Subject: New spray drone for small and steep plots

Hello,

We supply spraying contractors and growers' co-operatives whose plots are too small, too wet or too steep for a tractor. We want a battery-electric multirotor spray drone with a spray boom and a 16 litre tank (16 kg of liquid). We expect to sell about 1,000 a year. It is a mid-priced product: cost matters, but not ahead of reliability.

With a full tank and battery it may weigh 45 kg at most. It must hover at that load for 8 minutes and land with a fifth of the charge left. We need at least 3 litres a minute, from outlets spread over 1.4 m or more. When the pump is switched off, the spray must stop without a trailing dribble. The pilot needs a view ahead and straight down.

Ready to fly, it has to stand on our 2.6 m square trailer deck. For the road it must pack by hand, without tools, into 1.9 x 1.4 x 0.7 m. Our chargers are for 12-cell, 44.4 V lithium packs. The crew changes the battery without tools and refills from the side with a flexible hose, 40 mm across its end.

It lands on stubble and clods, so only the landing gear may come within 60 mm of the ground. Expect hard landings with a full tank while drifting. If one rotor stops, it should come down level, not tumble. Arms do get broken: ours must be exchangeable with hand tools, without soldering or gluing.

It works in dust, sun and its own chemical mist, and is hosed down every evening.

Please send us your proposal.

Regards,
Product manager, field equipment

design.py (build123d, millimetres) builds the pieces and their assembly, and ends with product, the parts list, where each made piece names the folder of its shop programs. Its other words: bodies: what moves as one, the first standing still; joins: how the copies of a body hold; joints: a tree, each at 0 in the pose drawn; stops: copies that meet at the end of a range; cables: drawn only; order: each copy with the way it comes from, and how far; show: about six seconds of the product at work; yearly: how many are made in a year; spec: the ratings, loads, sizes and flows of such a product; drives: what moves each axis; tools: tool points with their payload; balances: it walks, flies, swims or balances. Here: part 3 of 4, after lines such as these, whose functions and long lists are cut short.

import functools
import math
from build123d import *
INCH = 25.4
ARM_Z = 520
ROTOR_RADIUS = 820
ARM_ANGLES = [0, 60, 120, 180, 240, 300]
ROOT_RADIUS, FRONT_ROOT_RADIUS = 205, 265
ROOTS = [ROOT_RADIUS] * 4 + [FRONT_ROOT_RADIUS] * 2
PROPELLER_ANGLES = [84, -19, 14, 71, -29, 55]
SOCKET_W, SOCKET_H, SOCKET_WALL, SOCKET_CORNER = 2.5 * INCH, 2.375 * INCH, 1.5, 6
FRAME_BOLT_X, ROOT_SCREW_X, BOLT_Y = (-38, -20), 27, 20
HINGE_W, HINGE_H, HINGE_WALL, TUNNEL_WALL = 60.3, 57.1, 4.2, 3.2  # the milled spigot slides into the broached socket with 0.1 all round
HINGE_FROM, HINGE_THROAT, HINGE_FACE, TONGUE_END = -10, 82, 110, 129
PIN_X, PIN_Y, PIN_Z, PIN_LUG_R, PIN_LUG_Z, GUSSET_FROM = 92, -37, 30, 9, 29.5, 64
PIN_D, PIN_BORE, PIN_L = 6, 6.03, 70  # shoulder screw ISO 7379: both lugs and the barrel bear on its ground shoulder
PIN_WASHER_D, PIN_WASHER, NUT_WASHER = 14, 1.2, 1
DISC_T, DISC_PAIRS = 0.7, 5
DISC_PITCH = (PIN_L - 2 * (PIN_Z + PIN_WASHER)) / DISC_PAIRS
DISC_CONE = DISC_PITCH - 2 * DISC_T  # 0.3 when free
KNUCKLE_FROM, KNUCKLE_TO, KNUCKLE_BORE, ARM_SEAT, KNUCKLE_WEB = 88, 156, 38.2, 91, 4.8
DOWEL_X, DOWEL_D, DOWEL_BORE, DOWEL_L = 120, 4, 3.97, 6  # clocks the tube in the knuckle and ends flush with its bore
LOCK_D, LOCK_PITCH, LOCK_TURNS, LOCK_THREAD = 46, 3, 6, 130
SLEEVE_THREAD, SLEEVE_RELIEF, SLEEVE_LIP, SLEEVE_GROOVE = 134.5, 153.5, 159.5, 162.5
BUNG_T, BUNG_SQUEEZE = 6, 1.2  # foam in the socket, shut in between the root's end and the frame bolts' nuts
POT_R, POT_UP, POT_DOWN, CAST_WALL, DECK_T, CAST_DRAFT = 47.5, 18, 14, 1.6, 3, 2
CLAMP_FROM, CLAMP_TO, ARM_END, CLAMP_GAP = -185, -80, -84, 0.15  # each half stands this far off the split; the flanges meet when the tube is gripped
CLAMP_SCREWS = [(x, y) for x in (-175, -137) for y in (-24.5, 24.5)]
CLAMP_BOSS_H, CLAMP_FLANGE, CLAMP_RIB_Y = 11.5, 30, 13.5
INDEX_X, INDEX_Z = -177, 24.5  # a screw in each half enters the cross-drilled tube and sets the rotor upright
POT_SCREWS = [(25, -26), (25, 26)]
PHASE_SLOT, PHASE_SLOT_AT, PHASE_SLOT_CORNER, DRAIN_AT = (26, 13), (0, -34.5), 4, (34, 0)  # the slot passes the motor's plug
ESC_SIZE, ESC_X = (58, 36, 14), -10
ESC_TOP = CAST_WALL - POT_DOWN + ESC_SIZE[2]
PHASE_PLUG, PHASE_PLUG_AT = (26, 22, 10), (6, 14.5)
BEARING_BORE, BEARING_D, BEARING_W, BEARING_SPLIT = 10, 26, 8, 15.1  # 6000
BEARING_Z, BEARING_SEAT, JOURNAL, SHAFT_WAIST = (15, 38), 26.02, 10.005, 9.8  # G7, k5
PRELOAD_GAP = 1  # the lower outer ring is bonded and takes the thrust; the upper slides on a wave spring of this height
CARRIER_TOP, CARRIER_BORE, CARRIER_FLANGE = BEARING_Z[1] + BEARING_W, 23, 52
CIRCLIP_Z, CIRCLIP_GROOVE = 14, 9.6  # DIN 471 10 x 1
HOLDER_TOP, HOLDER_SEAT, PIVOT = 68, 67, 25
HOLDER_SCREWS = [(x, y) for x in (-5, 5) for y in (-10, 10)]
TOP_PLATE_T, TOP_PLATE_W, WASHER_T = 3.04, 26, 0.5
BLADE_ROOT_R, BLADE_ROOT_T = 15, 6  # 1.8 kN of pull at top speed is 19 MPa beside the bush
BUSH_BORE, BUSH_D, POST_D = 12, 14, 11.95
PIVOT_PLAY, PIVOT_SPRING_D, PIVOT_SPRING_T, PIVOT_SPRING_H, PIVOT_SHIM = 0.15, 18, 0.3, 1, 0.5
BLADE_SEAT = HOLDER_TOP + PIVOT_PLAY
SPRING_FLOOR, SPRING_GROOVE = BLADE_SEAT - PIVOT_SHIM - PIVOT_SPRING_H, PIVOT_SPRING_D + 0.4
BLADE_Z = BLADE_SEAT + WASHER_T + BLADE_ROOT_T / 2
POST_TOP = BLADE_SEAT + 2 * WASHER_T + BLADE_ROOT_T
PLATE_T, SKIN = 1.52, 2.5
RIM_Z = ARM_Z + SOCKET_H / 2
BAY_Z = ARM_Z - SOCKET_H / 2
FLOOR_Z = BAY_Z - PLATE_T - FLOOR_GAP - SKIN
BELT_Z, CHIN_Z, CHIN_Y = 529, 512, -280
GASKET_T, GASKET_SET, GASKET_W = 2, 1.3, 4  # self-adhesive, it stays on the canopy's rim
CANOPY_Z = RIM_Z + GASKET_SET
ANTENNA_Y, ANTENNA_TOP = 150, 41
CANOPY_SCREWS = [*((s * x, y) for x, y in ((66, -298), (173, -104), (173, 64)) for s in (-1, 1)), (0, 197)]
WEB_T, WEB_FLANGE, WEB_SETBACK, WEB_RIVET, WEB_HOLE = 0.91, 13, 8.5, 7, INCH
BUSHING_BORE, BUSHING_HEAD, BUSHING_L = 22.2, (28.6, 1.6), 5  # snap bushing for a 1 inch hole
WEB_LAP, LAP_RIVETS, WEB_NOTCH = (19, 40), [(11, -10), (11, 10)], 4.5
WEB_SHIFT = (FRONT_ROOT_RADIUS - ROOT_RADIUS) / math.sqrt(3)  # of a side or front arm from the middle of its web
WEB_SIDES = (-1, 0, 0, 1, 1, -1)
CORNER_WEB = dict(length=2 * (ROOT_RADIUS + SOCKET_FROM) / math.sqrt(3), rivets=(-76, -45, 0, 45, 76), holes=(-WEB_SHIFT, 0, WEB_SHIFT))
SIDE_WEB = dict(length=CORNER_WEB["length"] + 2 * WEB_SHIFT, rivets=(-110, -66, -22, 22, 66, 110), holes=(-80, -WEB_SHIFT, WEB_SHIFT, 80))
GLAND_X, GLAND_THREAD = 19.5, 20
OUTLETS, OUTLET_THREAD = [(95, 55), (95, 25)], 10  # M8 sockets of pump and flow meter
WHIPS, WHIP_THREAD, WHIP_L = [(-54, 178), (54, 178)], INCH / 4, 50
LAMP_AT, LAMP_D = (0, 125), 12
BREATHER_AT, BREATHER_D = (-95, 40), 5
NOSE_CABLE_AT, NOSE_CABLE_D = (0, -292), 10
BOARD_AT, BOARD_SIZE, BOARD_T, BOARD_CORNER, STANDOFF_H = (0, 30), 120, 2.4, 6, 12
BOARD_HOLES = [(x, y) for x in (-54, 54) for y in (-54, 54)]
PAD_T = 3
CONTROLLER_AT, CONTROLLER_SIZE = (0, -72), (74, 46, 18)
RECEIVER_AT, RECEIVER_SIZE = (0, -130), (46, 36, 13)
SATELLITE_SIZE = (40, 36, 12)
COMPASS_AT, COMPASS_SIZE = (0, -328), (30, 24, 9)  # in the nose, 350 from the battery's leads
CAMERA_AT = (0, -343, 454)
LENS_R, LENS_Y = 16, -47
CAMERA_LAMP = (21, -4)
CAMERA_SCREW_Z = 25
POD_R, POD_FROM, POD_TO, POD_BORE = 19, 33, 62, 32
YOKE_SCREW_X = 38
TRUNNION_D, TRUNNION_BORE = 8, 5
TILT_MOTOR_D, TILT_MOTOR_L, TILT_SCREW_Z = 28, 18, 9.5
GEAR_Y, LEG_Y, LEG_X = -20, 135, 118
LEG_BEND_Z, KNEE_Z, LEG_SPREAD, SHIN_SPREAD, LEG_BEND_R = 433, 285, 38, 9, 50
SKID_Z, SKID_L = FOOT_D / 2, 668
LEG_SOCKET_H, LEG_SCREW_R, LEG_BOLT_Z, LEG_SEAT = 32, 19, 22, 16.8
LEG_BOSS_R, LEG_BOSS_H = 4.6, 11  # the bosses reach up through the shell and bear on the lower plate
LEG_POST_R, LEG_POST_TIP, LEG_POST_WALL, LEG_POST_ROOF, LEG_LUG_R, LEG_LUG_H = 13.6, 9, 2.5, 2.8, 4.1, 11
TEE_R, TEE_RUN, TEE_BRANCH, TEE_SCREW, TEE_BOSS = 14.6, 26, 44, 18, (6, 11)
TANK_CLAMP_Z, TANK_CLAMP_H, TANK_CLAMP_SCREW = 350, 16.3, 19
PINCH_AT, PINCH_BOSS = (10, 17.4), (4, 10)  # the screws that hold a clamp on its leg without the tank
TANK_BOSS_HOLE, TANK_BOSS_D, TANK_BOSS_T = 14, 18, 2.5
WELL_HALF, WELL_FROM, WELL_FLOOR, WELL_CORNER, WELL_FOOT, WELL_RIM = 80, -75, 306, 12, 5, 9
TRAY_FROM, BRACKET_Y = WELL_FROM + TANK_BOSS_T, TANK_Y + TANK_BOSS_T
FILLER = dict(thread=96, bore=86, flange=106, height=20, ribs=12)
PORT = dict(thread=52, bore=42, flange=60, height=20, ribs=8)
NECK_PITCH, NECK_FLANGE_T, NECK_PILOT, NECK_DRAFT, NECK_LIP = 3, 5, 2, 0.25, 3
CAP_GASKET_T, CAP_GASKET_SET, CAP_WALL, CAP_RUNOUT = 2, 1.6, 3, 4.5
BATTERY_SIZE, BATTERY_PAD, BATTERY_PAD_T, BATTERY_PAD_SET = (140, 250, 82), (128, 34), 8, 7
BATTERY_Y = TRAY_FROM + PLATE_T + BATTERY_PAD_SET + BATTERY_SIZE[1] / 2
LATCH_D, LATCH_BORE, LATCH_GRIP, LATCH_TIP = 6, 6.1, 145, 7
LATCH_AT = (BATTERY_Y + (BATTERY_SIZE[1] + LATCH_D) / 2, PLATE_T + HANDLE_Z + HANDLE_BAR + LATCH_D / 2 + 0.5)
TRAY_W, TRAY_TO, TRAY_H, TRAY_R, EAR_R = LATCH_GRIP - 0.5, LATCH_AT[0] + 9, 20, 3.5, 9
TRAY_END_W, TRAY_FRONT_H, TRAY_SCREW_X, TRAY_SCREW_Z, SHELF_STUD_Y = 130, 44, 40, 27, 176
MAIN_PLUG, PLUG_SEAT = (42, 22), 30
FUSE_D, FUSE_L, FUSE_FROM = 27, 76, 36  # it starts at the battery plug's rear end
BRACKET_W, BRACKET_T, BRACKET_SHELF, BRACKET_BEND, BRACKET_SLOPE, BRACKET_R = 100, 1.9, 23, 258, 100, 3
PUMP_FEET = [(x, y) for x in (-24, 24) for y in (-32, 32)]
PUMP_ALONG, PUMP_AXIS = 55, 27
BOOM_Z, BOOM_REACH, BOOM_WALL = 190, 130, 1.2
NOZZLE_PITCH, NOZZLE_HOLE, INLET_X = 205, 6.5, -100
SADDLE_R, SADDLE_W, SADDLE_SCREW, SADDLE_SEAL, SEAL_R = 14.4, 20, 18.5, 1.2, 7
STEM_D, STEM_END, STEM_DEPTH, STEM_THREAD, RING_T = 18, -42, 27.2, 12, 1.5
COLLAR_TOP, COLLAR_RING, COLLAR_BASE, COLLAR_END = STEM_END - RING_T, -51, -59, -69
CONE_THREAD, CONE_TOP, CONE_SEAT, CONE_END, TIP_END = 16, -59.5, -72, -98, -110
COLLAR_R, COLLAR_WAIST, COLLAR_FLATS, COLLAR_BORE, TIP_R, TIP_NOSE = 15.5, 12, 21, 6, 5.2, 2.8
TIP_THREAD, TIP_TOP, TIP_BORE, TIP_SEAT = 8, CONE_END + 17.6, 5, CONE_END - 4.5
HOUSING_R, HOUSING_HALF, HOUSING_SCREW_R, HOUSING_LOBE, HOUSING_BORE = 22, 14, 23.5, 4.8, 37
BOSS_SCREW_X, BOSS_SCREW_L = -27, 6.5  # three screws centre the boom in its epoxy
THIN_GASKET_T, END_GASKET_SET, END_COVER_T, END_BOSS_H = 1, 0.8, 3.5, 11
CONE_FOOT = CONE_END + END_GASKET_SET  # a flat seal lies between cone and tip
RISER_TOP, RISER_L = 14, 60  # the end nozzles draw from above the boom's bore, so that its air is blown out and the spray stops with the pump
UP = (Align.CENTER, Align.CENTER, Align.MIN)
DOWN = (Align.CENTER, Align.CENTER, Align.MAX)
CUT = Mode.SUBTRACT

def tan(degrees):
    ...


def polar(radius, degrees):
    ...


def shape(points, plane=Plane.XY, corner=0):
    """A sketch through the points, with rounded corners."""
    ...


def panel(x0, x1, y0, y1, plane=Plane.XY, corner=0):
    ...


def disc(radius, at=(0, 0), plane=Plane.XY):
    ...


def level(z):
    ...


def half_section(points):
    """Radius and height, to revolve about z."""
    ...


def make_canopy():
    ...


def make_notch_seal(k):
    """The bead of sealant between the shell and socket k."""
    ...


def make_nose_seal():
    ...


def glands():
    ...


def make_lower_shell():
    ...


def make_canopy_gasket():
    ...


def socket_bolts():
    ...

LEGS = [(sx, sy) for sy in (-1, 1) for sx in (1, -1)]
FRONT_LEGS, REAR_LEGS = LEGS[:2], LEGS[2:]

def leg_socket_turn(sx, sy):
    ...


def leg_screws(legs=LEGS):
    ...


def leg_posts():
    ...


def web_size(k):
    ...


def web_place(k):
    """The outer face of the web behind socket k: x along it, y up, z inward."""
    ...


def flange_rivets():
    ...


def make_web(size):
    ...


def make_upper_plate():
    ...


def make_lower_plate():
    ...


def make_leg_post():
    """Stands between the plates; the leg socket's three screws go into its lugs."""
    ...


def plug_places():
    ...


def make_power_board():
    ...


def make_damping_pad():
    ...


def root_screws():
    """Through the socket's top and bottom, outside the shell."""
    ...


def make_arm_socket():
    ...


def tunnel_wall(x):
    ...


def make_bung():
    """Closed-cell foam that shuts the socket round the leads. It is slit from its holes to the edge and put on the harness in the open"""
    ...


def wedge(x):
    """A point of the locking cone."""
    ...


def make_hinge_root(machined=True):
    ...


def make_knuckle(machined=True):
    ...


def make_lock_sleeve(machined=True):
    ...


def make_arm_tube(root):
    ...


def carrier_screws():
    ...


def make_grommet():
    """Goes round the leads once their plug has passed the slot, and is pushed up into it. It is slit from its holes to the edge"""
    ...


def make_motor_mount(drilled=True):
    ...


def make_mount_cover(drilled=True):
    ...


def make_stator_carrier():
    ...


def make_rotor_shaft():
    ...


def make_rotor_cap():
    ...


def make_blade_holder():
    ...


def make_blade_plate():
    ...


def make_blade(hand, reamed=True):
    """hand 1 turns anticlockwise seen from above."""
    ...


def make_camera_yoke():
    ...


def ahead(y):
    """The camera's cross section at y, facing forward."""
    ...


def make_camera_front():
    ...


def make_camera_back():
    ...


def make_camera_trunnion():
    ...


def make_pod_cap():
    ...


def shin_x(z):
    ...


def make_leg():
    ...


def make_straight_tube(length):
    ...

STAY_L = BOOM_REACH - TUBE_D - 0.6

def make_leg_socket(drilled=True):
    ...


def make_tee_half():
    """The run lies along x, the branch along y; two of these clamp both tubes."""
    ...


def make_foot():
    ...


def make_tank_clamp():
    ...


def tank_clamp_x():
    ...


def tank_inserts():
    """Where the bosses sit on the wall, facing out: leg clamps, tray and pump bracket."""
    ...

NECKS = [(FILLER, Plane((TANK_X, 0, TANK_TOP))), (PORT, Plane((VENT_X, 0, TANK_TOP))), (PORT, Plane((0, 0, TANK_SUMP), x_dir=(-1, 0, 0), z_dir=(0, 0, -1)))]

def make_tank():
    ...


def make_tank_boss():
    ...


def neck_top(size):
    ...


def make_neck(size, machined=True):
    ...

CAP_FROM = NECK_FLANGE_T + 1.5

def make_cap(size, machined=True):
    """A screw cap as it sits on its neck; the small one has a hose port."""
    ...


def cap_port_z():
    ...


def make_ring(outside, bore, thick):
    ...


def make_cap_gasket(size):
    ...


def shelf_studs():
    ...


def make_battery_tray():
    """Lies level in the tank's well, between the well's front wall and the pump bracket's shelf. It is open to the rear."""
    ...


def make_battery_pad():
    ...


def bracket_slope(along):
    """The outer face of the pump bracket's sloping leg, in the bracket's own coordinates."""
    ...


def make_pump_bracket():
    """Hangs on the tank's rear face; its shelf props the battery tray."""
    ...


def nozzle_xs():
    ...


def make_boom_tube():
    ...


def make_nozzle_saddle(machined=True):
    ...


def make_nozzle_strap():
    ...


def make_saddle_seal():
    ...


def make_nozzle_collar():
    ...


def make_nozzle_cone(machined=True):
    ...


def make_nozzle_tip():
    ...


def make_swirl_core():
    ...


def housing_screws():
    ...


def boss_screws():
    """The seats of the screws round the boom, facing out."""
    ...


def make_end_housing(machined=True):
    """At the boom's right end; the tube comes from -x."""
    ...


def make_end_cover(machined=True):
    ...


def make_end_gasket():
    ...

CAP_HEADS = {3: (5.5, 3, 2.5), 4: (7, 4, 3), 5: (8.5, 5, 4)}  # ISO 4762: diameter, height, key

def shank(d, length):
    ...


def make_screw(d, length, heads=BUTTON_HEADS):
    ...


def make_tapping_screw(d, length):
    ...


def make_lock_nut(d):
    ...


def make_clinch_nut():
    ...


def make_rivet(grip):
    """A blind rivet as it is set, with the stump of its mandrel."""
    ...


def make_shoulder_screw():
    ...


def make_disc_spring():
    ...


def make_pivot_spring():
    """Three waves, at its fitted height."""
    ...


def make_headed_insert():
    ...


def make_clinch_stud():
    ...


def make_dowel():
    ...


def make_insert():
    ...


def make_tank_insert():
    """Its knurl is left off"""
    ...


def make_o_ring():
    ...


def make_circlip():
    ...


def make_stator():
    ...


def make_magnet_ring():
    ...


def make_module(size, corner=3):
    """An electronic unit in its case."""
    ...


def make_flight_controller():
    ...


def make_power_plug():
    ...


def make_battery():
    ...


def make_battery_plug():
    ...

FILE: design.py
def make_main_fuse():
    """In its sleeve, on the positive side of the battery plug."""
    with BuildPart() as fuse:
        extrude(disc(FUSE_D / 2, (MAIN_PLUG[0] / 4, 0), Plane.XZ.offset(-FUSE_FROM)), -FUSE_L)
    return fuse.part


def make_battery_pin():
    """Its balls sink in while the button is pressed. Pin, handle and button are one piece"""
    r, ball = LATCH_D / 2, 1.1
    with BuildPart() as pin:
        revolve(half_section([*shank(LATCH_D, LATCH_GRIP + LATCH_TIP), (5, 0), (5, 2), (r, 2), (r, 18), (0, 18)]))
        with BuildSketch(level(2)):
            SlotOverall(32, 12)
        extrude(amount=13)
        with GridLocations(2 * (r + 0.5 - ball), 0, 2, 1), Locations((0, 0, -LATCH_GRIP - ball)):
            Sphere(ball)
    return pin.part


def make_snap_bushing():
    r, (head, thick) = WEB_HOLE / 2 - 0.05, BUSHING_HEAD
    with BuildPart() as bushing:
        revolve(half_section([(BUSHING_BORE / 2, -BUSHING_L), (r - 0.3, -BUSHING_L), (r + 0.5, -WEB_T - 0.1), (r, -WEB_T - 0.1), (r, 0), (head / 2, 0), (head / 2, thick), (BUSHING_BORE / 2, thick)]))
        fillet(bushing.edges().filter_by(GeomType.CIRCLE).group_by(SortBy.RADIUS)[0], 0.6)
        with PolarLocations(r, 8):
            Box(6, 1, BUSHING_L, align=DOWN, mode=CUT)  # parts the barbed fingers
    return bushing.part


def make_cable_gland():
    with BuildPart() as gland:
        revolve(half_section([(0, -9), (GLAND_THREAD / 2, -9), (GLAND_THREAD / 2, 0), (12, 0), (12, 1), (10.4, 1), (10.4, 21), (12, 21), (11.2, 25), (9, 27), (0, 27)]))
        for start, height in ((1, 5.5), (11, 10)):
            with BuildSketch(level(start)):
                RegularPolygon(12.5, 6, major_radius=False)
            extrude(amount=height)
        Cylinder(5.5, 70, mode=CUT)
    return gland.part


def make_panel_nut(thread, flats, high):
    with BuildPart() as nut:
        with BuildSketch():
            RegularPolygon(flats / 2, 6, major_radius=False)
            Circle(thread / 2, mode=CUT)
        extrude(amount=high)
    return nut.part


def make_outlet():
    """M8 panel socket, with its flange outside at +z."""
    with BuildPart() as outlet:
        revolve(half_section([(0, -15), (3.5, -15), (3.5, -12), (OUTLET_THREAD / 2, -12), (OUTLET_THREAD / 2, 0), (6.5, 0), (6.5, 3), (4, 3), (4, -4), (0, -4)]))
    return outlet.part


def make_outlet_plug():
    with BuildPart() as plug:
        revolve(half_section([(0, -3.5), (4, -3.5), (4, 3), (5, 3), (5, 7.5), (6.25, 8.5), (6.25, 32), (4, 39.5), (0, 39.5)]))
    return plug.part


def make_whip():
    with BuildPart() as whip:
        revolve(half_section([(0, -8), (WHIP_THREAD / 2, -8), (WHIP_THREAD / 2, 0), (5, 0), (5, 14), (4.4, 16), (3.4, WHIP_L - 2), (2, WHIP_L), (0, WHIP_L)]))
    return whip.part


def make_membrane():
    with BuildPart() as membrane:
        Cylinder(BREATHER_D / 2 + 3.5, 0.3, align=UP)
    return membrane.part


def make_status_lamp():
    with BuildPart() as lamp:
        revolve(half_section([(0, -5), (5, -4.5), (8, -2), (8, 0), (LAMP_D / 2, 0), (LAMP_D / 2, 14), (0, 14)]))
    return lamp.part


def make_camera_module():
    with BuildPart() as module:
        revolve(shape([(0, LENS_Y + 0.5), (6, LENS_Y + 1.2), (6.5, LENS_Y + 0.3), (9.8, LENS_Y + 0.3), (9.8, LENS_Y + 2.5), (13, LENS_Y + 2.5), (13, -20), (0, -20)]), Axis.Y)
        extrude(panel(-14, 14, -14, 14, ahead(-20), 2), -6)
    return module.part


def make_camera_lamp():
    with BuildPart() as lamp:
        extrude(disc(3.8, CAMERA_LAMP, ahead(-24)), 10)
    return lamp.part

def make_tilt_motor():
    face = POD_FROM + 3
    with BuildPart() as motor:
        extrude(disc(TILT_MOTOR_D / 2, plane=Plane.YZ.offset(face)), TILT_MOTOR_L)
        extrude(disc(TRUNNION_D / 2 + 0.05, plane=Plane.YZ.offset(face)), 6, mode=CUT)
        extrude(disc(10.2, plane=Plane.YZ.offset(face + 5.9)), 9.2, mode=CUT)
        for z in (-TILT_SCREW_Z, TILT_SCREW_Z):
            extrude(disc(1.5, (0, z), Plane.YZ.offset(face)), 4.5, mode=CUT)
    return motor.part


def make_tilt_rotor():
    face = POD_FROM + 3
    with BuildPart() as rotor:
        extrude(disc(TRUNNION_D / 2, plane=Plane.YZ.offset(face - 10)), 16)
        extrude(disc(10, plane=Plane.YZ.offset(face + 6)), 9)
        extrude(panel(TRUNNION_D / 2 - 1, 6, -5, 5, Plane.YZ.offset(face - 10)), 6, mode=CUT)
    return rotor.part


# Push-in fittings by their tube: body, height of the elbow's axis, its reach, depth of the tube, bore
PUSH_IN = {12: (21, 17.5, 30, 23, 8), 8: (15, 15.5, 23.5, 18.5, 5.6)}
SUCTION, DELIVERY = 12, 8
FITTING_L, METER_L = 26, 52
PUMP_PORTS, PUMP_HEAD = (14, -13), -61


def make_pump():
    axis = Plane.YZ
    with BuildPart() as pump:
        extrude(panel(-31, 31, -38, 38, corner=6), 8)
        extrude(disc(23, (0, PUMP_AXIS), axis.offset(-10)), 72)
        extrude(panel(-27, 27, 2, 52, axis.offset(PUMP_HEAD), 9), 52)
        for y in PUMP_PORTS:
            extrude(disc(STEM_THREAD / 2, (y, PUMP_AXIS), axis.offset(PUMP_HEAD)), 12, mode=CUT)
        extrude(disc(4.05, (0, PUMP_AXIS), axis.offset(-20)), 75, mode=CUT)
        extrude(disc(1.5, (0, PUMP_AXIS), axis.offset(54)), 8, mode=CUT)  # breather
        extrude(disc(14, (0, PUMP_AXIS), axis.offset(-32)), 14, mode=CUT)
        extrude(disc(13.4, (0, PUMP_AXIS), axis.offset(9.9)), 35.2, mode=CUT)
        with Locations(*PUMP_FEET):
            Cylinder(2, 8, align=UP, mode=CUT)
    return pump.part


def make_pump_rotor():
    with BuildPart() as rotor:
        extrude(disc(4, (0, PUMP_AXIS), Plane.YZ.offset(-22)), 76)
        extrude(disc(11, (1.5, PUMP_AXIS), Plane.YZ.offset(-30)), 10)  # eccentric
        extrude(disc(13, (0, PUMP_AXIS), Plane.YZ.offset(10)), 35)
    return rotor.part


def push_in(tube, end):
    """The mouth of a push-in fitting along x, as (x, radius) points from its body to the tube's stop."""
    body, _, _, depth, bore = PUSH_IN[tube]
    return [(end - 3, body / 2), (end - 3, tube / 2 + 2), (end, tube / 2 + 2), (end, tube / 2 + 0.05), (end - depth, tube / 2 + 0.05), (end - depth, bore / 2)]


def make_flow_meter():
    with BuildPart() as meter:
        revolve(shape([(-9, 2.8), (-9, STEM_THREAD / 2), (0, STEM_THREAD / 2), (0, 9), (5, 9), (5, 13), (30, 13), (30, PUSH_IN[DELIVERY][0] / 2), *push_in(DELIVERY, METER_L)]), Axis.X)
    return meter.part


def make_suction_fitting():
    body, *_, bore = PUSH_IN[SUCTION]
    with BuildPart() as fitting:
        revolve(shape([(-9, bore / 2), (-9, STEM_THREAD / 2), (0, STEM_THREAD / 2), (0, body / 2), *push_in(SUCTION, FITTING_L)]), Axis.X)
        with BuildSketch(Plane.YZ):
            RegularPolygon(body / 2 + 0.05, 6, major_radius=False)
            Circle(body / 2 - 1, mode=CUT)
        extrude(amount=5.5)
    return fitting.part


def make_elbow(tube):
    body, axis, reach, _, bore = PUSH_IN[tube]
    with BuildPart() as elbow:
        Cylinder(STEM_THREAD / 2, 9, align=DOWN)
        with BuildSketch():
            RegularPolygon(8.5, 6, major_radius=False)
        extrude(amount=5.5)
        Cylinder(7, axis, align=UP)
        side = [(-bore / 2, bore / 2), (-bore / 2, 0), (-body / 2, 0), (-body / 2, body / 4), (-body / 4, body / 2), *push_in(tube, reach)]
        revolve(shape(side, level(axis)), Axis((0, 0, axis), (1, 0, 0)))
        extrude(disc(bore / 2, (0, axis), Plane.YZ.offset(-bore / 2)), reach, mode=CUT)
        extrude(disc(bore / 2 - 0.1, plane=level(axis)), -axis - 9, mode=CUT)
    return elbow.part


def make_strainer():
    r, foot = PORT["bore"] / 2, neck_top(PORT) + CAP_GASKET_SET - 0.4  # suction draws it toward the cap, which stops it
    with BuildPart() as strainer:
        revolve(half_section([(r - 0.2, foot), (r - 0.2, 15), (r + 0.17, 15), (r + 0.07, 5), (r - 3, 4), (r - 5, -14), (0, -14), (0, -13), (r - 6, -13), (r - 4, 5), (r - 1.5, 6), (r - 1.5, foot)]))
        with Locations((0, 0, -14)):
            with PolarLocations(9, 6):
                Cylinder(3, 4, mode=CUT)
    return strainer.part


def make_vent_valve():
    """Sits in the shank of the breather's elbow."""
    r = PUSH_IN[SUCTION][4] / 2 - 0.08
    with BuildPart() as valve:
        revolve(half_section([(2.4, -2), (r, -2), (r, -9), (5, -9), (5, -10.5), (3, -11), (0.9, -17), (0.3, -17), (2.4, -10)]))
    return valve.part


def make_drip_valve():
    with BuildPart() as valve:
        revolve(half_section([(1.7, COLLAR_END + 18), (4.3, COLLAR_END + 18), (4.3, COLLAR_END), (7.05, COLLAR_END), (7.05, CONE_SEAT), (1.7, CONE_SEAT)]))
    return valve.part


def make_end_plug():
    with BuildPart() as plug:
        revolve(half_section([(0, -9), (STEM_THREAD / 2, -9), (STEM_THREAD / 2, 0), (7.5, 0), (7.5, 2.4), (6.8, 3), (0, 3)]))
        with BuildSketch(level(3)):
            RegularPolygon(2.5, 6, major_radius=False)
        extrude(amount=-5, mode=CUT)
    return plug.part


# ---------------------------------------------------------------- places

SIX = range(6)
FLIP = Rot(180, 0, 0)
ARMS = [Rot(0, 0, a) * Pos(root, 0, ARM_Z) for a, root in zip(ARM_ANGLES, ROOTS)]
MOTORS = [Rot(0, 0, a) * Pos(ROTOR_RADIUS, 0, ARM_Z) for a in ARM_ANGLES]
ROTORS = [Pos(*polar(ROTOR_RADIUS, a), ARM_Z) * Rot(0, 0, turn) for a, turn in zip(ARM_ANGLES, PROPELLER_ANGLES)]
PIVOTS = [rotor * Rot(0, 0, a) * Pos(PIVOT, 0, 0) for rotor in ROTORS for a in (0, 180)]
PLATE_TOP = POST_TOP + TOP_PLATE_T
WEBS = [web_place(k) for k in SIX]
LAP_SPOTS = [WEBS[k] * Pos(x - web_size(k)["length"] / 2, y) * FLIP for k in SIX for x, y in LAP_RIVETS]
LEAD_WAYS = [*((k, WEB_SHIFT * WEB_SIDES[k]) for k in SIX), (4, -WEB_SHIFT), (5, WEB_SHIFT)]  # each arm's leads, and those to the nose
BUSHINGS = [WEBS[k] * Pos(along, 0, WEB_T) for k, along in LEAD_WAYS]
BOARD = Pos(*BOARD_AT, BAY_Z + STANDOFF_H - PLATE_T)
PADS = [Pos(*CONTROLLER_AT, BAY_Z), Pos(*RECEIVER_AT, BAY_Z), Pos(0, ANTENNA_Y - 5, RIM_Z + PLATE_T), Pos(*COMPASS_AT, CHIN_Z + SKIN)]
CAMERA = Pos(*CAMERA_AT)
TRUNNION = CAMERA * Pos(6.9 - POD_FROM, 0, 0) * Rot(0, -90, 0)
TANK = Pos(0, GEAR_Y, 0)
TRAY = TANK * Pos(0, 0, WELL_FLOOR)
BATTERY_SEAT = TRAY * Pos(0, TRAY_FROM + PLATE_T, TRAY_SCREW_Z) * Rot(-90, 0, 0)
BATTERY = TRAY * Pos(0, BATTERY_Y, PLATE_T)
BATTERY_PLUG = BATTERY * Pos(0, BATTERY_SIZE[1] / 2, PLUG_SEAT)
BRACKET = TANK * Plane((0, BRACKET_Y + BRACKET_T, BRACKET_BEND), x_dir=(-1, 0, 0), z_dir=(0, -1, 0)).location
PUMP = BRACKET * bracket_slope(PUMP_ALONG).location
SUCTION_FITTING, FLOW_METER = (PUMP * Pos(PUMP_HEAD, y, PUMP_AXIS) * Rot(0, 0, 180) for y in PUMP_PORTS)
NECK_PLACES = [TANK * plane.location for _, plane in NECKS]
ELBOWS = [NECK_PLACES[1] * Pos(0, 0, cap_port_z()) * Rot(0, 0, 42), NECK_PLACES[2] * Pos(0, 0, cap_port_z())]
INSERTS = [TANK * plane.offset(TANK_BOSS_T).location for plane in tank_inserts()]
LEG_TOPS = [Pos(sx * LEG_X, GEAR_Y + sy * LEG_Y, FLOOR_Z) for sx, sy in LEGS]
LEG_POSTS = [Pos(*at, BAY_Z) * Rot(0, 0, leg_socket_turn(*leg)) for at, leg in zip(leg_posts(), FRONT_LEGS)]
FRONT_LEG_Y = GEAR_Y - LEG_Y
BOOM = Pos(0, FRONT_LEG_Y - BOOM_REACH, BOOM_Z)
SADDLES = [*(BOOM * Pos(x, 0, 0) for x in nozzle_xs()), BOOM * Pos(INLET_X, 0, 0) * Rot(90, 0, 0)]
ENDS = [BOOM * Rot(0, 0, a) * Pos(4 * NOZZLE_PITCH, 0, 0) for a in (0, 180)]
END_FACES = [end * Plane.YZ.offset(HOUSING_HALF).location for end in ENDS]
NOZZLES = [*SADDLES[:7], *ENDS]
INLET = SADDLES[7] * Pos(0, 0, COLLAR_TOP) * FLIP * Rot(0, 0, 180)


def shin_way(sx):
    x, z = polar(1, 90 + SHIN_SPREAD)
    return Vector(sx * x, 0, z)


def tee(origin, run, branch):
    return Plane(origin, x_dir=run, z_dir=Vector(run).cross(Vector(branch))).location


TEES = [*(tee((sx * shin_x(SKID_Z), GEAR_Y + sy * LEG_Y, SKID_Z), (0, 1, 0), shin_way(sx)) for sx, sy in LEGS),
        *(tee((sx * shin_x(BOOM_Z), FRONT_LEG_Y, BOOM_Z), shin_way(sx), (0, -1, 0)) for sx in (1, -1)),
        *(tee((sx * shin_x(BOOM_Z), FRONT_LEG_Y - BOOM_REACH, BOOM_Z), (1, 0, 0), (0, 1, 0)) for sx in (1, -1))]
TEE_HALVES = [at * Rot(0, a, 0) for at in TEES for a in (0, 180)]
TANK_CLAMPS = [Plane((sx * tank_clamp_x(), GEAR_Y + sy * LEG_Y, TANK_CLAMP_Z), x_dir=(sx * tan(LEG_SPREAD), 0, -1), z_dir=(0, sy * side, 0)).location for sx, sy in LEGS for side in (-1, 1)]
FEET = [Plane((sx * shin_x(SKID_Z), GEAR_Y + sy * SKID_L / 2, SKID_Z), z_dir=(0, -sy, 0)).location for sx, sy in LEGS]


def copies(piece, places):
    return [at * piece for at in places]


def pattern(places, spots, z=0, turn=Rot()):
    return [at * Pos(x, y, z) * turn for at in places for x, y in spots]


def both_faces(places, spots, z, turn=Rot()):
    """Above the arms' plane, and again below it."""
    return pattern(places, spots, z, turn) + pattern(places, spots, -z, FLIP * turn)


def disc_place(n):
    """Disc spring n, counted down from the washer. The first pair stands on it with its outer edge; each further pair is turned against the one before."""
    pair, nested = divmod(n, 2)
    top = -PIN_Z - PIN_WASHER - pair * DISC_PITCH - nested * DISC_T
    return Pos(PIN_X, PIN_Y, top - DISC_T - DISC_CONE) if pair % 2 else Pos(PIN_X, PIN_Y, top) * FLIP


WORLD, MIDDLE = [Pos()], [Pos(0, 0, ARM_Z)]
PIN = [(PIN_X, PIN_Y)]
DISCS = [arm * disc_place(n) for n in range(2 * DISC_PAIRS) for arm in ARMS]
PIN_END = PIN_Z + PIN_WASHER - PIN_L
LEG_BOLT_SEAT = LEG_SEAT - LEG_BOLT_Z * tan(0.6) + 0.03

if __name__ == "__main__":
    assembly = Compound(children=[
        make_lower_shell(),  # Lower shell-1
        Pos(0, 0, BAY_Z - PLATE_T) * make_lower_plate(),  # Lower plate-1
        Pos(0, 0, RIM_Z) * make_upper_plate(),  # Upper plate-1
        Pos(0, 0, CANOPY_Z - GASKET_T) * make_canopy_gasket(),  # Canopy gasket-1
        Pos(0, 0, CANOPY_Z) * make_canopy(),  # Canopy-1
        *copies(make_insert(), pattern(WORLD, CANOPY_SCREWS, RIM_Z, FLIP)),  # Canopy insert
        *copies(make_screw(4, 8), pattern(WORLD, CANOPY_SCREWS, RIM_Z - SKIN, FLIP)),  # Canopy screw
        *copies(make_web(SIDE_WEB), WEBS[::3]),  # Side web
        *copies(make_web(CORNER_WEB), WEBS[1:3] + WEBS[4:]),  # Corner web
        *copies(make_rivet(2 * WEB_T), LAP_SPOTS),  # Lap rivet
        *copies(make_rivet(PLATE_T + WEB_T), both_faces(MIDDLE, flange_rivets(), SOCKET_H / 2 + PLATE_T)),  # Flange rivet
        *copies(make_snap_bushing(), BUSHINGS),  # Snap bushing
        *copies(make_leg_post(), LEG_POSTS),  # Leg post
        *copies(make_headed_insert(), pattern(WORLD, leg_posts(), RIM_Z - LEG_POST_ROOF, FLIP)),  # Post insert
        *copies(make_screw(4, 6), pattern(WORLD, leg_posts(), RIM_Z + PLATE_T)),  # Post screw
        *copies(make_notch_seal(0), [Rot(0, 0, a) for a in ARM_ANGLES[:4]]),  # Notch seal
        make_notch_seal(4),  # Left front seal-1
        make_notch_seal(5),  # Right front seal-1
        Pos(*NOSE_CABLE_AT, CHIN_Z) * make_nose_seal(),  # Nose seal-1
        Pos(*BREATHER_AT, FLOOR_Z + SKIN) * make_membrane(),  # Vent membrane-1
        *copies(make_cable_gland(), pattern(WORLD, glands(), FLOOR_Z, FLIP)),  # Cable gland
        *copies(make_panel_nut(GLAND_THREAD, 26, 6), pattern(WORLD, glands(), FLOOR_Z + SKIN)),  # Gland nut
        *copies(make_outlet(), pattern(WORLD, OUTLETS, FLOOR_Z, FLIP)),  # Outlet
        *copies(make_panel_nut(OUTLET_THREAD, 12, 2.5), pattern(WORLD, OUTLETS, FLOOR_Z + SKIN)),  # Outlet nut
        *copies(make_outlet_plug(), pattern(WORLD, OUTLETS, FLOOR_Z, FLIP)),  # Outlet plug
        *copies(make_whip(), pattern(WORLD, WHIPS, FLOOR_Z, FLIP)),  # Antenna
        *copies(make_panel_nut(WHIP_THREAD, 8, 2), pattern(WORLD, WHIPS, FLOOR_Z + SKIN)),  # Antenna nut
        Pos(*LAMP_AT, FLOOR_Z) * make_status_lamp(),  # Status lamp-1
        *copies(make_ring(4.2, 3, STANDOFF_H), pattern([BOARD], BOARD_HOLES, -STANDOFF_H)),  # Standoff
        BOARD * make_power_board(),  # Power board-1
        *copies(make_screw(3, 8), pattern([BOARD], BOARD_HOLES, BOARD_T)),  # Board screw
        *copies(make_power_plug(), [BOARD * Pos(x, y, BOARD_T) * Rot(0, 0, a) for x, y, a in plug_places()]),  # Power plug
        *copies(make_damping_pad(), PADS),  # Damping pad
        PADS[0] * Pos(0, 0, PAD_T) * make_flight_controller(),  # Flight controller-1
        PADS[1] * Pos(0, 0, PAD_T) * make_module(RECEIVER_SIZE),  # Receiver-1
        PADS[2] * Pos(0, 0, PAD_T) * make_module(SATELLITE_SIZE),  # Satellite module-1
        PADS[3] * Pos(0, 0, PAD_T) * make_module(COMPASS_SIZE),  # Compass-1
        *copies(make_arm_socket(), ARMS),  # Arm socket
        *copies(make_clinch_nut(), both_faces(ARMS, socket_bolts(), SOCKET_H / 2 - SOCKET_WALL, FLIP)),  # Socket nut
        *copies(make_screw(4, 6), both_faces(ARMS, socket_bolts(), SOCKET_H / 2 + PLATE_T)),  # Socket bolt
        *copies(make_hinge_root(), ARMS),  # Hinge root
        *copies(make_headed_insert(), both_faces(ARMS, root_screws(), HINGE_H / 2 - tunnel_wall(ROOT_SCREW_X), FLIP)),  # Root insert
        *copies(make_screw(4, 6), both_faces(ARMS, root_screws(), SOCKET_H / 2)),  # Root screw
        *copies(make_bung(), [arm * Plane.YZ.offset(HINGE_FROM - BUNG_T).location for arm in ARMS]),  # Bung
        *copies(make_ring(PIN_WASHER_D, PIN_D + 0.4, PIN_WASHER), both_faces(ARMS, PIN, PIN_Z)),  # Hinge washer
        *copies(make_disc_spring(), DISCS),  # Disc spring
        *copies(make_shoulder_screw(), pattern(ARMS, PIN, PIN_Z + PIN_WASHER)),  # Hinge pin
        *copies(make_ring(10, 5.3, NUT_WASHER), pattern(ARMS, PIN, PIN_END, FLIP)),  # Nut washer
        *copies(make_lock_nut(5), pattern(ARMS, PIN, PIN_END - NUT_WASHER, FLIP)),  # Hinge nut
        *copies(make_knuckle(), ARMS),  # Knuckle
        *copies(make_dowel(), pattern(ARMS, [(DOWEL_X, DOWEL_L + 0.2 - wedge(DOWEL_X)[1])], 0, Rot(90, 0, 0))),  # Dowel
        *copies(make_lock_sleeve(), ARMS),  # Lock sleeve
        *copies(make_o_ring(), [arm * Pos(SLEEVE_GROOVE + 1.3, 0, 0) * Rot(0, 90, 0) for arm in ARMS]),  # Sleeve O-ring
        *copies(make_arm_tube(ROOT_RADIUS), ARMS[:4]),  # Arm tube
        *copies(make_arm_tube(FRONT_ROOT_RADIUS), ARMS[4:]),  # Front arm tube
        *copies(make_motor_mount(), MOTORS),  # Motor mount
        *copies(make_mount_cover(), [at * FLIP for at in MOTORS]),  # Mount cover
        *copies(make_ring(8, 4.1, 2 * CLAMP_GAP), pattern(MOTORS, POT_SCREWS, -CLAMP_GAP)),  # Mount shim
        *copies(make_grommet(), pattern(MOTORS, [PHASE_SLOT_AT], POT_UP)),  # Grommet
        *copies(make_screw(4, 8), both_faces(MOTORS, [(INDEX_X, 0)], INDEX_Z)),  # Index screw
        *copies(make_screw(4, 20, CAP_HEADS), pattern(MOTORS, CLAMP_SCREWS, CLAMP_BOSS_H)),  # Clamp screw
        *copies(make_screw(4, 20), pattern(MOTORS, POT_SCREWS, -POT_DOWN, FLIP)),  # Cover screw
        *copies(make_module(ESC_SIZE), pattern(MOTORS, [(ESC_X, 0)], CAST_WALL - POT_DOWN)),  # Motor controller
        *copies(make_module(PHASE_PLUG), pattern(MOTORS, [PHASE_PLUG_AT], ESC_TOP)),  # Phase plug
        *copies(make_stator_carrier(), MOTORS),  # Stator carrier
        *copies(make_screw(4, 10), pattern(MOTORS, carrier_screws(), POT_UP - DECK_T, FLIP)),  # Carrier screw
        *copies(make_stator(), MOTORS),  # Stator
        *copies(make_ring(BEARING_D, BEARING_SPLIT + 0.2, BEARING_W), [at * Pos(0, 0, z) for at in MOTORS for z in BEARING_Z]),  # Bearing outer ring
        *copies(make_ring(BEARING_SPLIT, BEARING_BORE, BEARING_W), [at * Pos(0, 0, z) for at in MOTORS for z in BEARING_Z]),  # Bearing inner ring
        *copies(make_ring(BEARING_D - 0.4, CARRIER_BORE - 1.5, PRELOAD_GAP), pattern(MOTORS, [(0, 0)], BEARING_Z[1] - PRELOAD_GAP)),  # Wave spring
        *copies(make_rotor_shaft(), ROTORS),  # Rotor shaft
        *copies(make_circlip(), pattern(ROTORS, [(0, 0)], CIRCLIP_Z)),  # Circlip
        *copies(make_magnet_ring(), ROTORS),  # Magnet ring
        *copies(make_rotor_cap(), ROTORS),  # Rotor cap
        *copies(make_blade_holder(), ROTORS),  # Blade holder
        *copies(make_screw(3, 10, CAP_HEADS), pattern(ROTORS, HOLDER_SCREWS, HOLDER_SEAT)),  # Holder screw
        *copies(make_pivot_spring(), pattern(PIVOTS, [(0, 0)], SPRING_FLOOR)),  # Pivot spring
        *copies(make_ring(PIVOT_SPRING_D, BUSH_BORE + 0.05, PIVOT_SHIM), pattern(PIVOTS, [(0, 0)], BLADE_SEAT - PIVOT_SHIM)),  # Pivot shim
        *copies(make_ring(TOP_PLATE_W, BUSH_BORE + 0.3, WASHER_T), [at * Pos(0, 0, z) for z in (BLADE_SEAT, POST_TOP - WASHER_T) for at in PIVOTS]),  # Blade washer
        *copies(make_ring(BUSH_D, BUSH_BORE, BLADE_ROOT_T), pattern(PIVOTS, [(0, 0)], BLADE_SEAT + WASHER_T)),  # Blade bush
        *copies(make_blade(1), [at * Pos(0, 0, BLADE_Z) for i, at in enumerate(PIVOTS) if i // 2 % 2 == 0]),  # Blade CCW
        *copies(make_blade(-1), [at * Pos(0, 0, BLADE_Z) for i, at in enumerate(PIVOTS) if i // 2 % 2]),  # Blade CW
        *copies(make_blade_plate(), pattern(ROTORS, [(0, 0)], POST_TOP)),  # Blade plate
        *copies(make_screw(5, 12), pattern(PIVOTS, [(0, 0)], PLATE_TOP)),  # Blade screw
        *copies(make_screw(5, 20), pattern(ROTORS, [(0, 0)], POST_TOP)),  # Shaft screw
        CAMERA * make_camera_yoke(),  # Camera yoke-1
        *copies(make_tapping_screw(4.2, 13), pattern(WORLD, [(x, NOSE_CABLE_AT[1]) for x in (-YOKE_SCREW_X, YOKE_SCREW_X)], CHIN_Z + SKIN)),  # Yoke screw
        CAMERA * make_tilt_motor(),  # Tilt motor-1
        CAMERA * make_tilt_rotor(),  # Tilt rotor-1
        *copies(make_screw(3, 6), [CAMERA * Pos(POD_FROM - 0.1, 0, z) * Rot(0, -90, 0) for z in (-TILT_SCREW_Z, TILT_SCREW_Z)]),  # Tilt motor screw
        TRUNNION * make_camera_trunnion(),  # Camera trunnion-1
        TRUNNION * Pos(0, 0, -1) * make_ring(TRUNNION_BORE + 0.3, 4.2, 14),  # Cable bush-1
        *copies(make_pod_cap(), [CAMERA * Pos(s * POD_TO, 0, 0) * Rot(0, s * 90, 0) for s in (1, -1)]),  # Pod cap
        CAMERA * make_camera_back(),  # Camera back-1
        CAMERA * make_camera_front(),  # Camera front-1
        CAMERA * make_camera_module(),  # Camera module-1
        CAMERA * make_camera_lamp(),  # Camera lamp-1
        *copies(make_tapping_screw(2.9, 13), [CAMERA * Pos(0, -4, z) * Rot(90, 0, 0) for z in (-CAMERA_SCREW_Z, CAMERA_SCREW_Z)]),  # Camera screw
        *copies(make_leg_socket(), [at * Rot(0, 0, leg_socket_turn(*leg)) for at, leg in zip(LEG_TOPS, LEGS)]),  # Leg socket
        *copies(make_clinch_nut(), pattern(WORLD, leg_screws(REAR_LEGS), BAY_Z)),  # Leg socket nut
        *copies(make_screw(4, 20, CAP_HEADS), pattern(WORLD, leg_screws(REAR_LEGS), FLOOR_Z - LEG_BOSS_H, FLIP)),  # Leg socket screw
        *copies(make_tapping_screw(4.2, 32), pattern(WORLD, leg_screws(FRONT_LEGS), FLOOR_Z - LEG_BOSS_H, FLIP)),  # Front socket screw
        *copies(make_leg(), [Pos(0, GEAR_Y + sy * LEG_Y, 0) * Rot(0, 0, 90 - 90 * sx) for sx, sy in LEGS]),  # Leg
        *copies(make_screw(4, 40), [at * Pos(0, sy * LEG_BOLT_SEAT, -LEG_BOLT_Z) * Rot(-90 * sy, 0, 0) for at, (_, sy) in zip(LEG_TOPS, LEGS)]),  # Leg bolt
        *copies(make_lock_nut(4), [at * Pos(0, -sy * LEG_BOLT_SEAT, -LEG_BOLT_Z) * Rot(90 * sy, 0, 0) for at, (_, sy) in zip(LEG_TOPS, LEGS)]),  # Leg nut
        *copies(make_straight_tube(SKID_L), [Pos(sx * shin_x(SKID_Z), GEAR_Y, SKID_Z) * Rot(0, 0, 90) for sx in (1, -1)]),  # Skid
        *copies(make_foot(), FEET),  # Foot
        *copies(make_tee_half(), TEE_HALVES),  # Tee half
        *copies(make_tapping_screw(4.2, 16), pattern(TEE_HALVES, [(-TEE_SCREW, TEE_SCREW + 1)], TEE_BOSS[0])),  # Tee screw
        TANK * make_tank(),  # Tank-1
        *copies(make_tank_boss(), INSERTS),  # Tank boss
        *copies(make_tank_insert(), INSERTS),  # Tank insert
        *copies(make_tank_clamp(), TANK_CLAMPS),  # Tank clamp
        *copies(make_tapping_screw(2.9, 13), pattern(TANK_CLAMPS, [PINCH_AT], PINCH_BOSS[0])),  # Pinch screw
        *copies(make_screw(5, 40), pattern(INSERTS[:8], [(0, 0)], 2 * TANK_CLAMP_H)),  # Tank screw
        NECK_PLACES[0] * make_neck(FILLER),  # Filler neck-1
        NECK_PLACES[0] * Pos(0, 0, neck_top(FILLER) - 0.2) * make_cap_gasket(FILLER),  # Filler gasket-1
        NECK_PLACES[0] * make_cap(FILLER),  # Filler cap-1
        *copies(make_neck(PORT), NECK_PLACES[1:]),  # Port neck
        *copies(make_cap_gasket(PORT), pattern(NECK_PLACES[1:], [(0, 0)], neck_top(PORT) - 0.2)),  # Port gasket
        *copies(make_cap(PORT), NECK_PLACES[1:]),  # Port cap
        NECK_PLACES[2] * make_strainer(),  # Strainer-1
        *copies(make_elbow(SUCTION), ELBOWS),  # Tank elbow
        ELBOWS[0] * make_vent_valve(),  # Vent valve-1
        INLET * make_elbow(DELIVERY),  # Boom elbow-1
        TRAY * make_battery_tray(),  # Battery tray-1
        *copies(make_screw(5, 10), pattern(INSERTS[8:10], [(0, 0)], PLATE_T) + pattern(INSERTS[10:], [(0, 0)], BRACKET_T)),  # Tray screw
        *copies(make_clinch_stud(), pattern([TRAY], shelf_studs(), PLATE_T, FLIP)),  # Shelf stud
        *copies(make_lock_nut(4), pattern([TRAY], shelf_studs(), -BRACKET_T, FLIP)),  # Shelf nut
        BATTERY_SEAT * make_battery_pad(),  # Battery pad-1
        BATTERY * make_battery(),  # Battery-1
        BATTERY_PLUG * make_battery_plug(),  # Battery plug-1
        BATTERY_PLUG * make_main_fuse(),  # Main fuse-1
        TRAY * Pos(-TRAY_W / 2, *LATCH_AT) * Rot(0, -90, 0) * make_battery_pin(),  # Battery pin-1
        BRACKET * make_pump_bracket(),  # Pump bracket-1
        PUMP * make_pump(),  # Pump-1
        PUMP * make_pump_rotor(),  # Pump rotor-1
        *copies(make_screw(4, 8), pattern([PUMP], PUMP_FEET, -BRACKET_T, FLIP)),  # Pump screw
        SUCTION_FITTING * make_suction_fitting(),  # Suction fitting-1
        FLOW_METER * make_flow_meter(),  # Flow meter-1
        *copies(make_straight_tube(STAY_L), [Pos(sx * shin_x(BOOM_Z), FRONT_LEG_Y - BOOM_REACH / 2, BOOM_Z) * Rot(0, 0, 90) for sx in (1, -1)]),  # Boom stay
        BOOM * make_boom_tube(),  # Boom tube-1
        *copies(make_nozzle_saddle(), SADDLES),  # Nozzle saddle
        *copies(make_saddle_seal(), SADDLES),  # Saddle seal
        *copies(make_nozzle_strap(), SADDLES),  # Nozzle strap
        *copies(make_tapping_screw(2.9, 13), pattern(SADDLES, [(0, -SADDLE_SCREW), (0, SADDLE_SCREW)], 3.6)),  # Strap screw
        *copies(make_end_housing(), ENDS),  # End housing

        *copies(make_tapping_screw(2.9, BOSS_SCREW_L), [end * seat.location for end in ENDS for seat in boss_screws()]),  # Boss screw
        *copies(make_end_gasket(), pattern(END_FACES, [(0, 0)], (END_GASKET_SET - THIN_GASKET_T) / 2)),  # End gasket
        *copies(make_end_cover(), pattern(END_FACES, [(0, 0)], END_GASKET_SET)),  # End cover
        *copies(make_tapping_screw(2.9, 13), pattern(END_FACES, housing_screws(), END_GASKET_SET + END_COVER_T)),  # End cover screw
        *copies(make_end_plug(), pattern(END_FACES, [(0, 0)], END_GASKET_SET + END_BOSS_H)),  # Flush plug
        *copies(make_ring(17, STEM_THREAD + 0.2, RING_T), pattern([*NOZZLES, SADDLES[7]], [(0, 0)], COLLAR_TOP)),  # Sealing ring
        *copies(make_nozzle_collar(), NOZZLES[:7]),  # Nozzle collar
        *copies(make_nozzle_collar(), NOZZLES[7:]),  # End collar
        *copies(make_ring(COLLAR_BORE + 0.04, 4, RISER_L), pattern(ENDS, [(0, 0)], RISER_TOP - RISER_L)),  # Riser
        *copies(make_drip_valve(), NOZZLES),  # Anti-drip valve
        *copies(make_nozzle_cone(), NOZZLES),  # Nozzle cone
        *copies(make_ring(11, TIP_THREAD + 0.1, THIN_GASKET_T), pattern(NOZZLES, [(0, 0)], CONE_END + (END_GASKET_SET - THIN_GASKET_T) / 2)),  # Tip seal
        *copies(make_nozzle_tip(), NOZZLES),  # Nozzle tip
        *copies(make_swirl_core(), NOZZLES),  # Swirl core
    ])


# ---------------------------------------------------------------- product

def spot(at, x=0, y=0, z=0):
    return [round(v, 3) for v in (at * Pos(x, y, z)).position]


def way(at, x=0, y=0, z=0):
    return [round(v, 5) for v in ((at * Pos(x, y, z)).position - at.position).normalized()]


def named(piece, first, count=1):
    """Copies of a piece, counted from 0."""
    return [f"{piece}-{i + 1}" for i in range(first, first + count)]


def one(piece, i=0):
    return f"{piece}-{i + 1}"


def arm_tube(k):
    return one("Arm tube", k) if k < 4 else one("Front arm tube", k - 4)


def blade(i):
    return one("Blade CW" if i // 2 % 2 else "Blade CCW", i // 4 * 2 + i % 2)


def web(k):
    return one("Corner web", k - 1 - k // 3) if k % 3 else one("Side web", k // 3)


def collar(i):
    return one("Nozzle collar", i) if i < 7 else one("End collar", i - 7)


def thread(d, pitch, start, end, male=False):
    return {"male": male, "d": d, "pitch": pitch, "from": list(start), "to": list(end)}


def upright(d, pitch, start, end, male=False, at=(0, 0)):
    return thread(d, pitch, (*at, start), (*at, end), male)


def made(folder, material, finish, **more):
    return {"folder": folder, "material": material, "finish": finish, **more}


def bought(name, material=None, finish=None, grams=None, **more):
    return {key: value for key, value in {"bought": name, "material": material, "finish": finish, "grams": grams, **more}.items() if value}


def fastener(name, finish="blackened stainless steel"):
    return bought(name, "stainless steel 304", finish)


NYLON, BLACK, GRAPHITE, ANODISED = "PA6-GF30", "#1c1c1f plastic", "#45464b plastic", "#232326 anodised aluminium"
ALUMINIUM, TUBE_ALLOY, SHEET_ALLOY = "aluminium 6061-T6", "aluminium 6063-T6", "aluminium 5052-H32"
STEM_SOCKET = [upright(STEM_THREAD, 1.5, STEM_END, STEM_END + 11)]
COLLAR_THREADS = [upright(STEM_THREAD, 1.5, COLLAR_TOP + 2.5, COLLAR_TOP + 10, True), upright(CONE_THREAD, 1.5, COLLAR_BASE - 2.5, COLLAR_END, True)]
TILT_UNIT = "brushless gimbal motor 2208 with magnetic encoder and driver, 12 V 4 W, 0.04 N m"
PUMP_UNIT = "brushless motor with diaphragm pump head and controller, for 12S packs, 36 to 52 V 60 W, 5 l/min, 3.5 bar, IP67"
MOTOR_UNIT = "frameless brushless outrunner motor 8020, 100 KV, 44.4 V 2700 W, 36 slots, 42 poles"


def neck_thread(size):
    return [upright(size["thread"], NECK_PITCH, NECK_FLANGE_T + 5, neck_top(size) - NECK_LIP, True)]


def cap_thread(size):
    return [upright(size["thread"], NECK_PITCH, CAP_FROM, neck_top(size) + CAP_GASKET_SET - CAP_RUNOUT)]


PIECES = {
    "Lower shell": made("lower_shell", "ASA", "#26272a plastic"),
    "Canopy": made("canopy", "ASA", GRAPHITE),
    "Canopy gasket": made("canopy_gasket", "foam", "black foam"),
    "Lower plate": made("lower_plate", ALUMINIUM, ANODISED),
    "Upper plate": made("upper_plate", ALUMINIUM, ANODISED),
    "Power board": made("power_board", "FR4", "green"),
    "Damping pad": made("damping_pad", "foam", "black foam"),
    "Arm socket": made("arm_socket", TUBE_ALLOY, ANODISED),
    "Side web": made("side_web", SHEET_ALLOY, ANODISED),
    "Corner web": made("corner_web", SHEET_ALLOY, ANODISED),
    "Bung": made("bung", "foam", "black foam"),
    "Hinge root": made("hinge_root", NYLON, BLACK),
    "Knuckle": made("knuckle", NYLON, BLACK, threads=[thread(LOCK_D, LOCK_PITCH, (LOCK_THREAD, 0, 0), (KNUCKLE_TO, 0, 0), True)]),
    "Lock sleeve": made("lock_sleeve", NYLON, BLACK, threads=[thread(LOCK_D, LOCK_PITCH, (SLEEVE_THREAD, 0, 0), (SLEEVE_RELIEF, 0, 0))]),
    "Motor mount": made("motor_mount", "aluminium A380", "#1e1e21 paint"),
    "Mount cover": made("mount_cover", "aluminium A380", "#1e1e21 paint"),
    "Stator carrier": made("stator_carrier", ALUMINIUM, ANODISED),
    "Rotor shaft": made("rotor_shaft", "stainless steel 420", "stainless steel"),
    "Rotor cap": made("rotor_cap", ALUMINIUM, "#c8202c anodised aluminium"),
    "Blade holder": made("blade_holder", ALUMINIUM, ANODISED),
    "Blade plate": made("blade_plate", ALUMINIUM, ANODISED),
    "Blade CCW": made("blade_ccw", NYLON, "#55565b plastic"),
    "Blade CW": made("blade_cw", NYLON, "#55565b plastic"),
    "Camera yoke": made("camera_yoke", "ASA", BLACK),
    "Camera front": made("camera_front", "ASA", "#2c2d30 plastic"),
    "Camera back": made("camera_back", "ASA", "#2c2d30 plastic"),
    "Camera trunnion": made("camera_trunnion", "stainless steel 303", "stainless steel"),
    "Pod cap": made("pod_cap", "TPE", BLACK),
    "Grommet": made("grommet", "rubber EPDM", "black rubber"),
    "Leg post": made("leg_post", NYLON, BLACK),
    "Leg socket": made("leg_socket", NYLON, BLACK),
    "Leg": made("leg", TUBE_ALLOY, ANODISED),
    "Skid": made("skid", TUBE_ALLOY, ANODISED),
    "Foot": made("foot", "foam", "#333336 rubber"),
    "Tee half": made("tee_half", NYLON, BLACK),
    "Tank": made("tank", "HDPE", "#e9e6e4 plastic"),
    "Tank boss": made("tank_boss", "HDPE", "#e9e6e4 plastic"),
    "Tank clamp": made("tank_clamp", NYLON, BLACK),
    "Filler neck": made("filler_neck", "HDPE", "#e9e6e4 plastic", threads=neck_thread(FILLER)),
    "Port neck": made("port_neck", "HDPE", "#e9e6e4 plastic", threads=neck_thread(PORT)),
    "Filler cap": made("filler_cap", "PP", BLACK, threads=cap_thread(FILLER)),
    "Port cap": made("port_cap", "PP", BLACK, threads=[*cap_thread(PORT), upright(STEM_THREAD, 1.5, cap_port_z(), cap_port_z() - 10)]),
    "Filler gasket": made("filler_gasket", "rubber EPDM", "black rubber"),
    "Port gasket": made("port_gasket", "rubber EPDM", "black rubber"),
    "Battery tray": made("battery_tray", SHEET_ALLOY, ANODISED),
    "Battery pad": made("battery_pad", "foam", "black foam"),
    "Pump bracket": made("pump_bracket", SHEET_ALLOY, ANODISED),
    "Boom stay": made("boom_stay", TUBE_ALLOY, ANODISED),
    "Boom tube": made("boom_tube", ALUMINIUM, "#36373b anodised aluminium"),
    "Nozzle saddle": made("nozzle_saddle", NYLON, BLACK, threads=STEM_SOCKET),
    "Nozzle strap": made("nozzle_strap", NYLON, BLACK),
    "Saddle seal": made("saddle_seal", "rubber FKM", "black rubber"),
    "End housing": made("end_housing", NYLON, BLACK, threads=STEM_SOCKET),
    "End gasket": made("end_gasket", "rubber EPDM", "black rubber"),
    "End cover": made("end_cover", NYLON, BLACK, threads=[upright(STEM_THREAD, 1.5, 0, END_BOSS_H)]),
    "Nozzle collar": made("nozzle_collar", ALUMINIUM, "#d9d5cc anodised aluminium", threads=COLLAR_THREADS),
    "End collar": made("nozzle_collar", ALUMINIUM, ANODISED, threads=COLLAR_THREADS),
    "Nozzle cone": made("nozzle_cone", NYLON, BLACK, threads=[upright(CONE_THREAD, 1.5, CONE_TOP, CONE_SEAT + 2.4), upright(TIP_THREAD, 1, CONE_FOOT, TIP_TOP)]),
    "Nozzle tip": made("nozzle_tip", "stainless steel 303", "stainless steel", threads=[upright(TIP_THREAD, 1, CONE_END + 1.6, TIP_TOP, True)]),
    "Swirl core": made("swirl_core", "acetal (POM)", "white plastic"),
    "Arm tube": bought("woven carbon fibre tube 38 x 35, 440 long, cross-drilled", "carbon fibre", "#3a3b3f plastic", 117),
    "Front arm tube": bought("woven carbon fibre tube 38 x 35, 380 long, cross-drilled", "carbon fibre", "#3a3b3f plastic", 101),
    "Stator": bought(MOTOR_UNIT, "copper", "copper", 335),
    "Magnet ring": bought(MOTOR_UNIT, "steel", "#18181a paint", 150),
    "Motor controller": bought("potted field-oriented motor controller, 44.4 V 80 A", "aluminium", "black plastic", 75),
    "Bearing outer ring": bought("BEARING 6000", grams=13),  # sealed on both sides
    "Bearing inner ring": bought("BEARING 6000", grams=6),
    "Circlip": bought("shaft circlip DIN 471 10 x 1, groove 9.6 x 1.1", "spring steel", "blackened spring steel", 0.43, flexible=True),
    "Blade washer": bought("PTFE shim washer 12.3 x 26 x 0.5", "PTFE", "black plastic", 0.45),
    "Blade bush": bought("wrapped composite bush 12 x 14 x 6", "steel", "steel", 1.9),
    "Wave spring": bought("wave spring for a 26 mm bearing, 21.5 x 25.6 x 0.25, free height 2.2, 50 N at 1", "stainless steel 304", "stainless steel", 0.3, flexible=True),
    "Pivot spring": bought("wave spring washer 12 x 18 x 0.3, for 12 mm shaft, free height 1.5, 70 N at 1", "stainless spring steel 301", "stainless steel", 0.33, flexible=True),
    "Pivot shim": bought("shim ring DIN 988 12 x 18 x 0.5", "stainless steel 304", "stainless steel", 0.55),
    "Disc spring": bought("disc spring DIN 2093 A, 12.5 x 6.2 x 0.7, 660 N", "stainless spring steel 301", "stainless steel", 0.51, flexible=True),  # at its fitted height
    "Hinge washer": bought("hardened flat washer 6.4 x 14 x 1.2", "stainless steel 420", "blackened stainless steel", 1.1),
    "Hinge pin": bought("shoulder screw 6 x 70, M5, ISO 7379", "stainless steel 420", "blackened stainless steel", 19, threads=[upright(5, 0.8, -PIN_L, -PIN_L - 9.5, True)]),
    "Mount shim": bought("shim ring DIN 988 4 x 8 x 0.3", "stainless steel 304", "stainless steel", 0.09),
    "Dowel": fastener("ISO2338 4x6", "stainless steel"),
    "Sleeve O-ring": bought("ORING 38x2", "rubber NBR"),
    "Tilt motor": bought(TILT_UNIT, "aluminium", "black paint", 26, threads=[thread(3, 0.5, (POD_FROM + 3, 0, z), (POD_FROM + 7.5, 0, z)) for z in (-TILT_SCREW_Z, TILT_SCREW_Z)]),
    "Tilt rotor": bought(TILT_UNIT, "steel", "steel", 16),
    "Cable bush": bought("silicone sleeve 5.3 x 4.2, 14 long", "silicone", "grey rubber", 0.15),
    "Camera module": bought("camera module 1080p, IP67, 12 V 2 W", "glass", "#16302e glass", 28),
    "Camera lamp": bought("white LED module 8 mm, 12 V 1 W", "PC", "#77787c plastic", 2),
    "Status lamp": bought("status LED module 12 mm, 5 V 0.3 W", "PC", "green plastic", 5),
    "Flight controller": bought("flight controller with gyroscopes, accelerometers, barometer and two supply inputs that back each other up, 5 V 3 W", "aluminium", "#303034 paint", 85),
    "Receiver": bought("radio receiver and video link with two antenna sockets, 12 V 4 W", "ABS", "black plastic", 35),
    "Antenna": bought("whip antenna 2.4 GHz, IP67, sealed bulkhead stud 1/4-36", "TPE", "black plastic", 10, threads=[upright(WHIP_THREAD, INCH / 36, 0, -8, True)]),
    "Antenna nut": bought("panel nut 1/4-36", "brass", "nickel", 0.5, threads=[upright(WHIP_THREAD, INCH / 36, 0, 2)]),
    "Satellite module": bought("satellite receiver, 5 V 0.5 W", "ABS", "black plastic", 30),
    "Compass": bought("three-axis compass module, 5 V 0.1 W", "ABS", "black plastic", 8),
    "Power plug": bought("XT60 keyed plug and board socket, 30 A, 60 A peak", "PA6", "yellow plastic", 8),  # the mated pair is one piece
    "Phase plug": bought("keyed three-pole plug, moulded onto 12 AWG leads, and potted socket with O-ring, 80 V 40 A, 80 A peak, IP67", "PA6", "black plastic", 12),  # the mated pair is one piece
    "Battery": bought("lithium polymer battery 12S, 44.4 V 22 Ah 25 C, with protection and thermistor, in a hard slide-in case with handle", "ABS", "#202023 plastic", 5800),
    "Battery plug": bought("anti-spark battery plug QS12, 250 A, 500 A peak", "PA6", "black plastic", 60),
    "Main fuse": bought("class T fuse 400 A, 125 V DC, in a sealed sleeve with solder tags", "PA6", "black plastic", 130),
    "Battery pin": bought("ball lock pin 6 x 145, T handle, stainless, 16 kN double shear", "stainless steel 304", "stainless steel", 41),
    "Snap bushing": bought("nylon snap bushing for a 25.4 mm hole, bore 22.2", "PA6", "black plastic", 1),
    "Cable gland": bought("cable gland M20 x 1.5, cable 7 to 13 mm, nylon, IP68", "PA6", "black plastic", 13, threads=[upright(GLAND_THREAD, 1.5, 0, -9, True)]),
    "Gland nut": bought("locknut M20 x 1.5, nylon", "PA6", "black plastic", 2, threads=[upright(GLAND_THREAD, 1.5, 0, 6)]),
    "Outlet": bought("keyed M8 panel socket with seal, 60 V 3 A, IP67", "brass", "nickel", 6, threads=[upright(OUTLET_THREAD, 0.75, 0, -12, True), upright(8, 1, 3, -4)]),  # three poles for the pump, four for the flow meter
    "Outlet nut": bought("panel nut M10 x 0.75", "brass", "nickel", 1, threads=[upright(OUTLET_THREAD, 0.75, 0, 2.5)]),
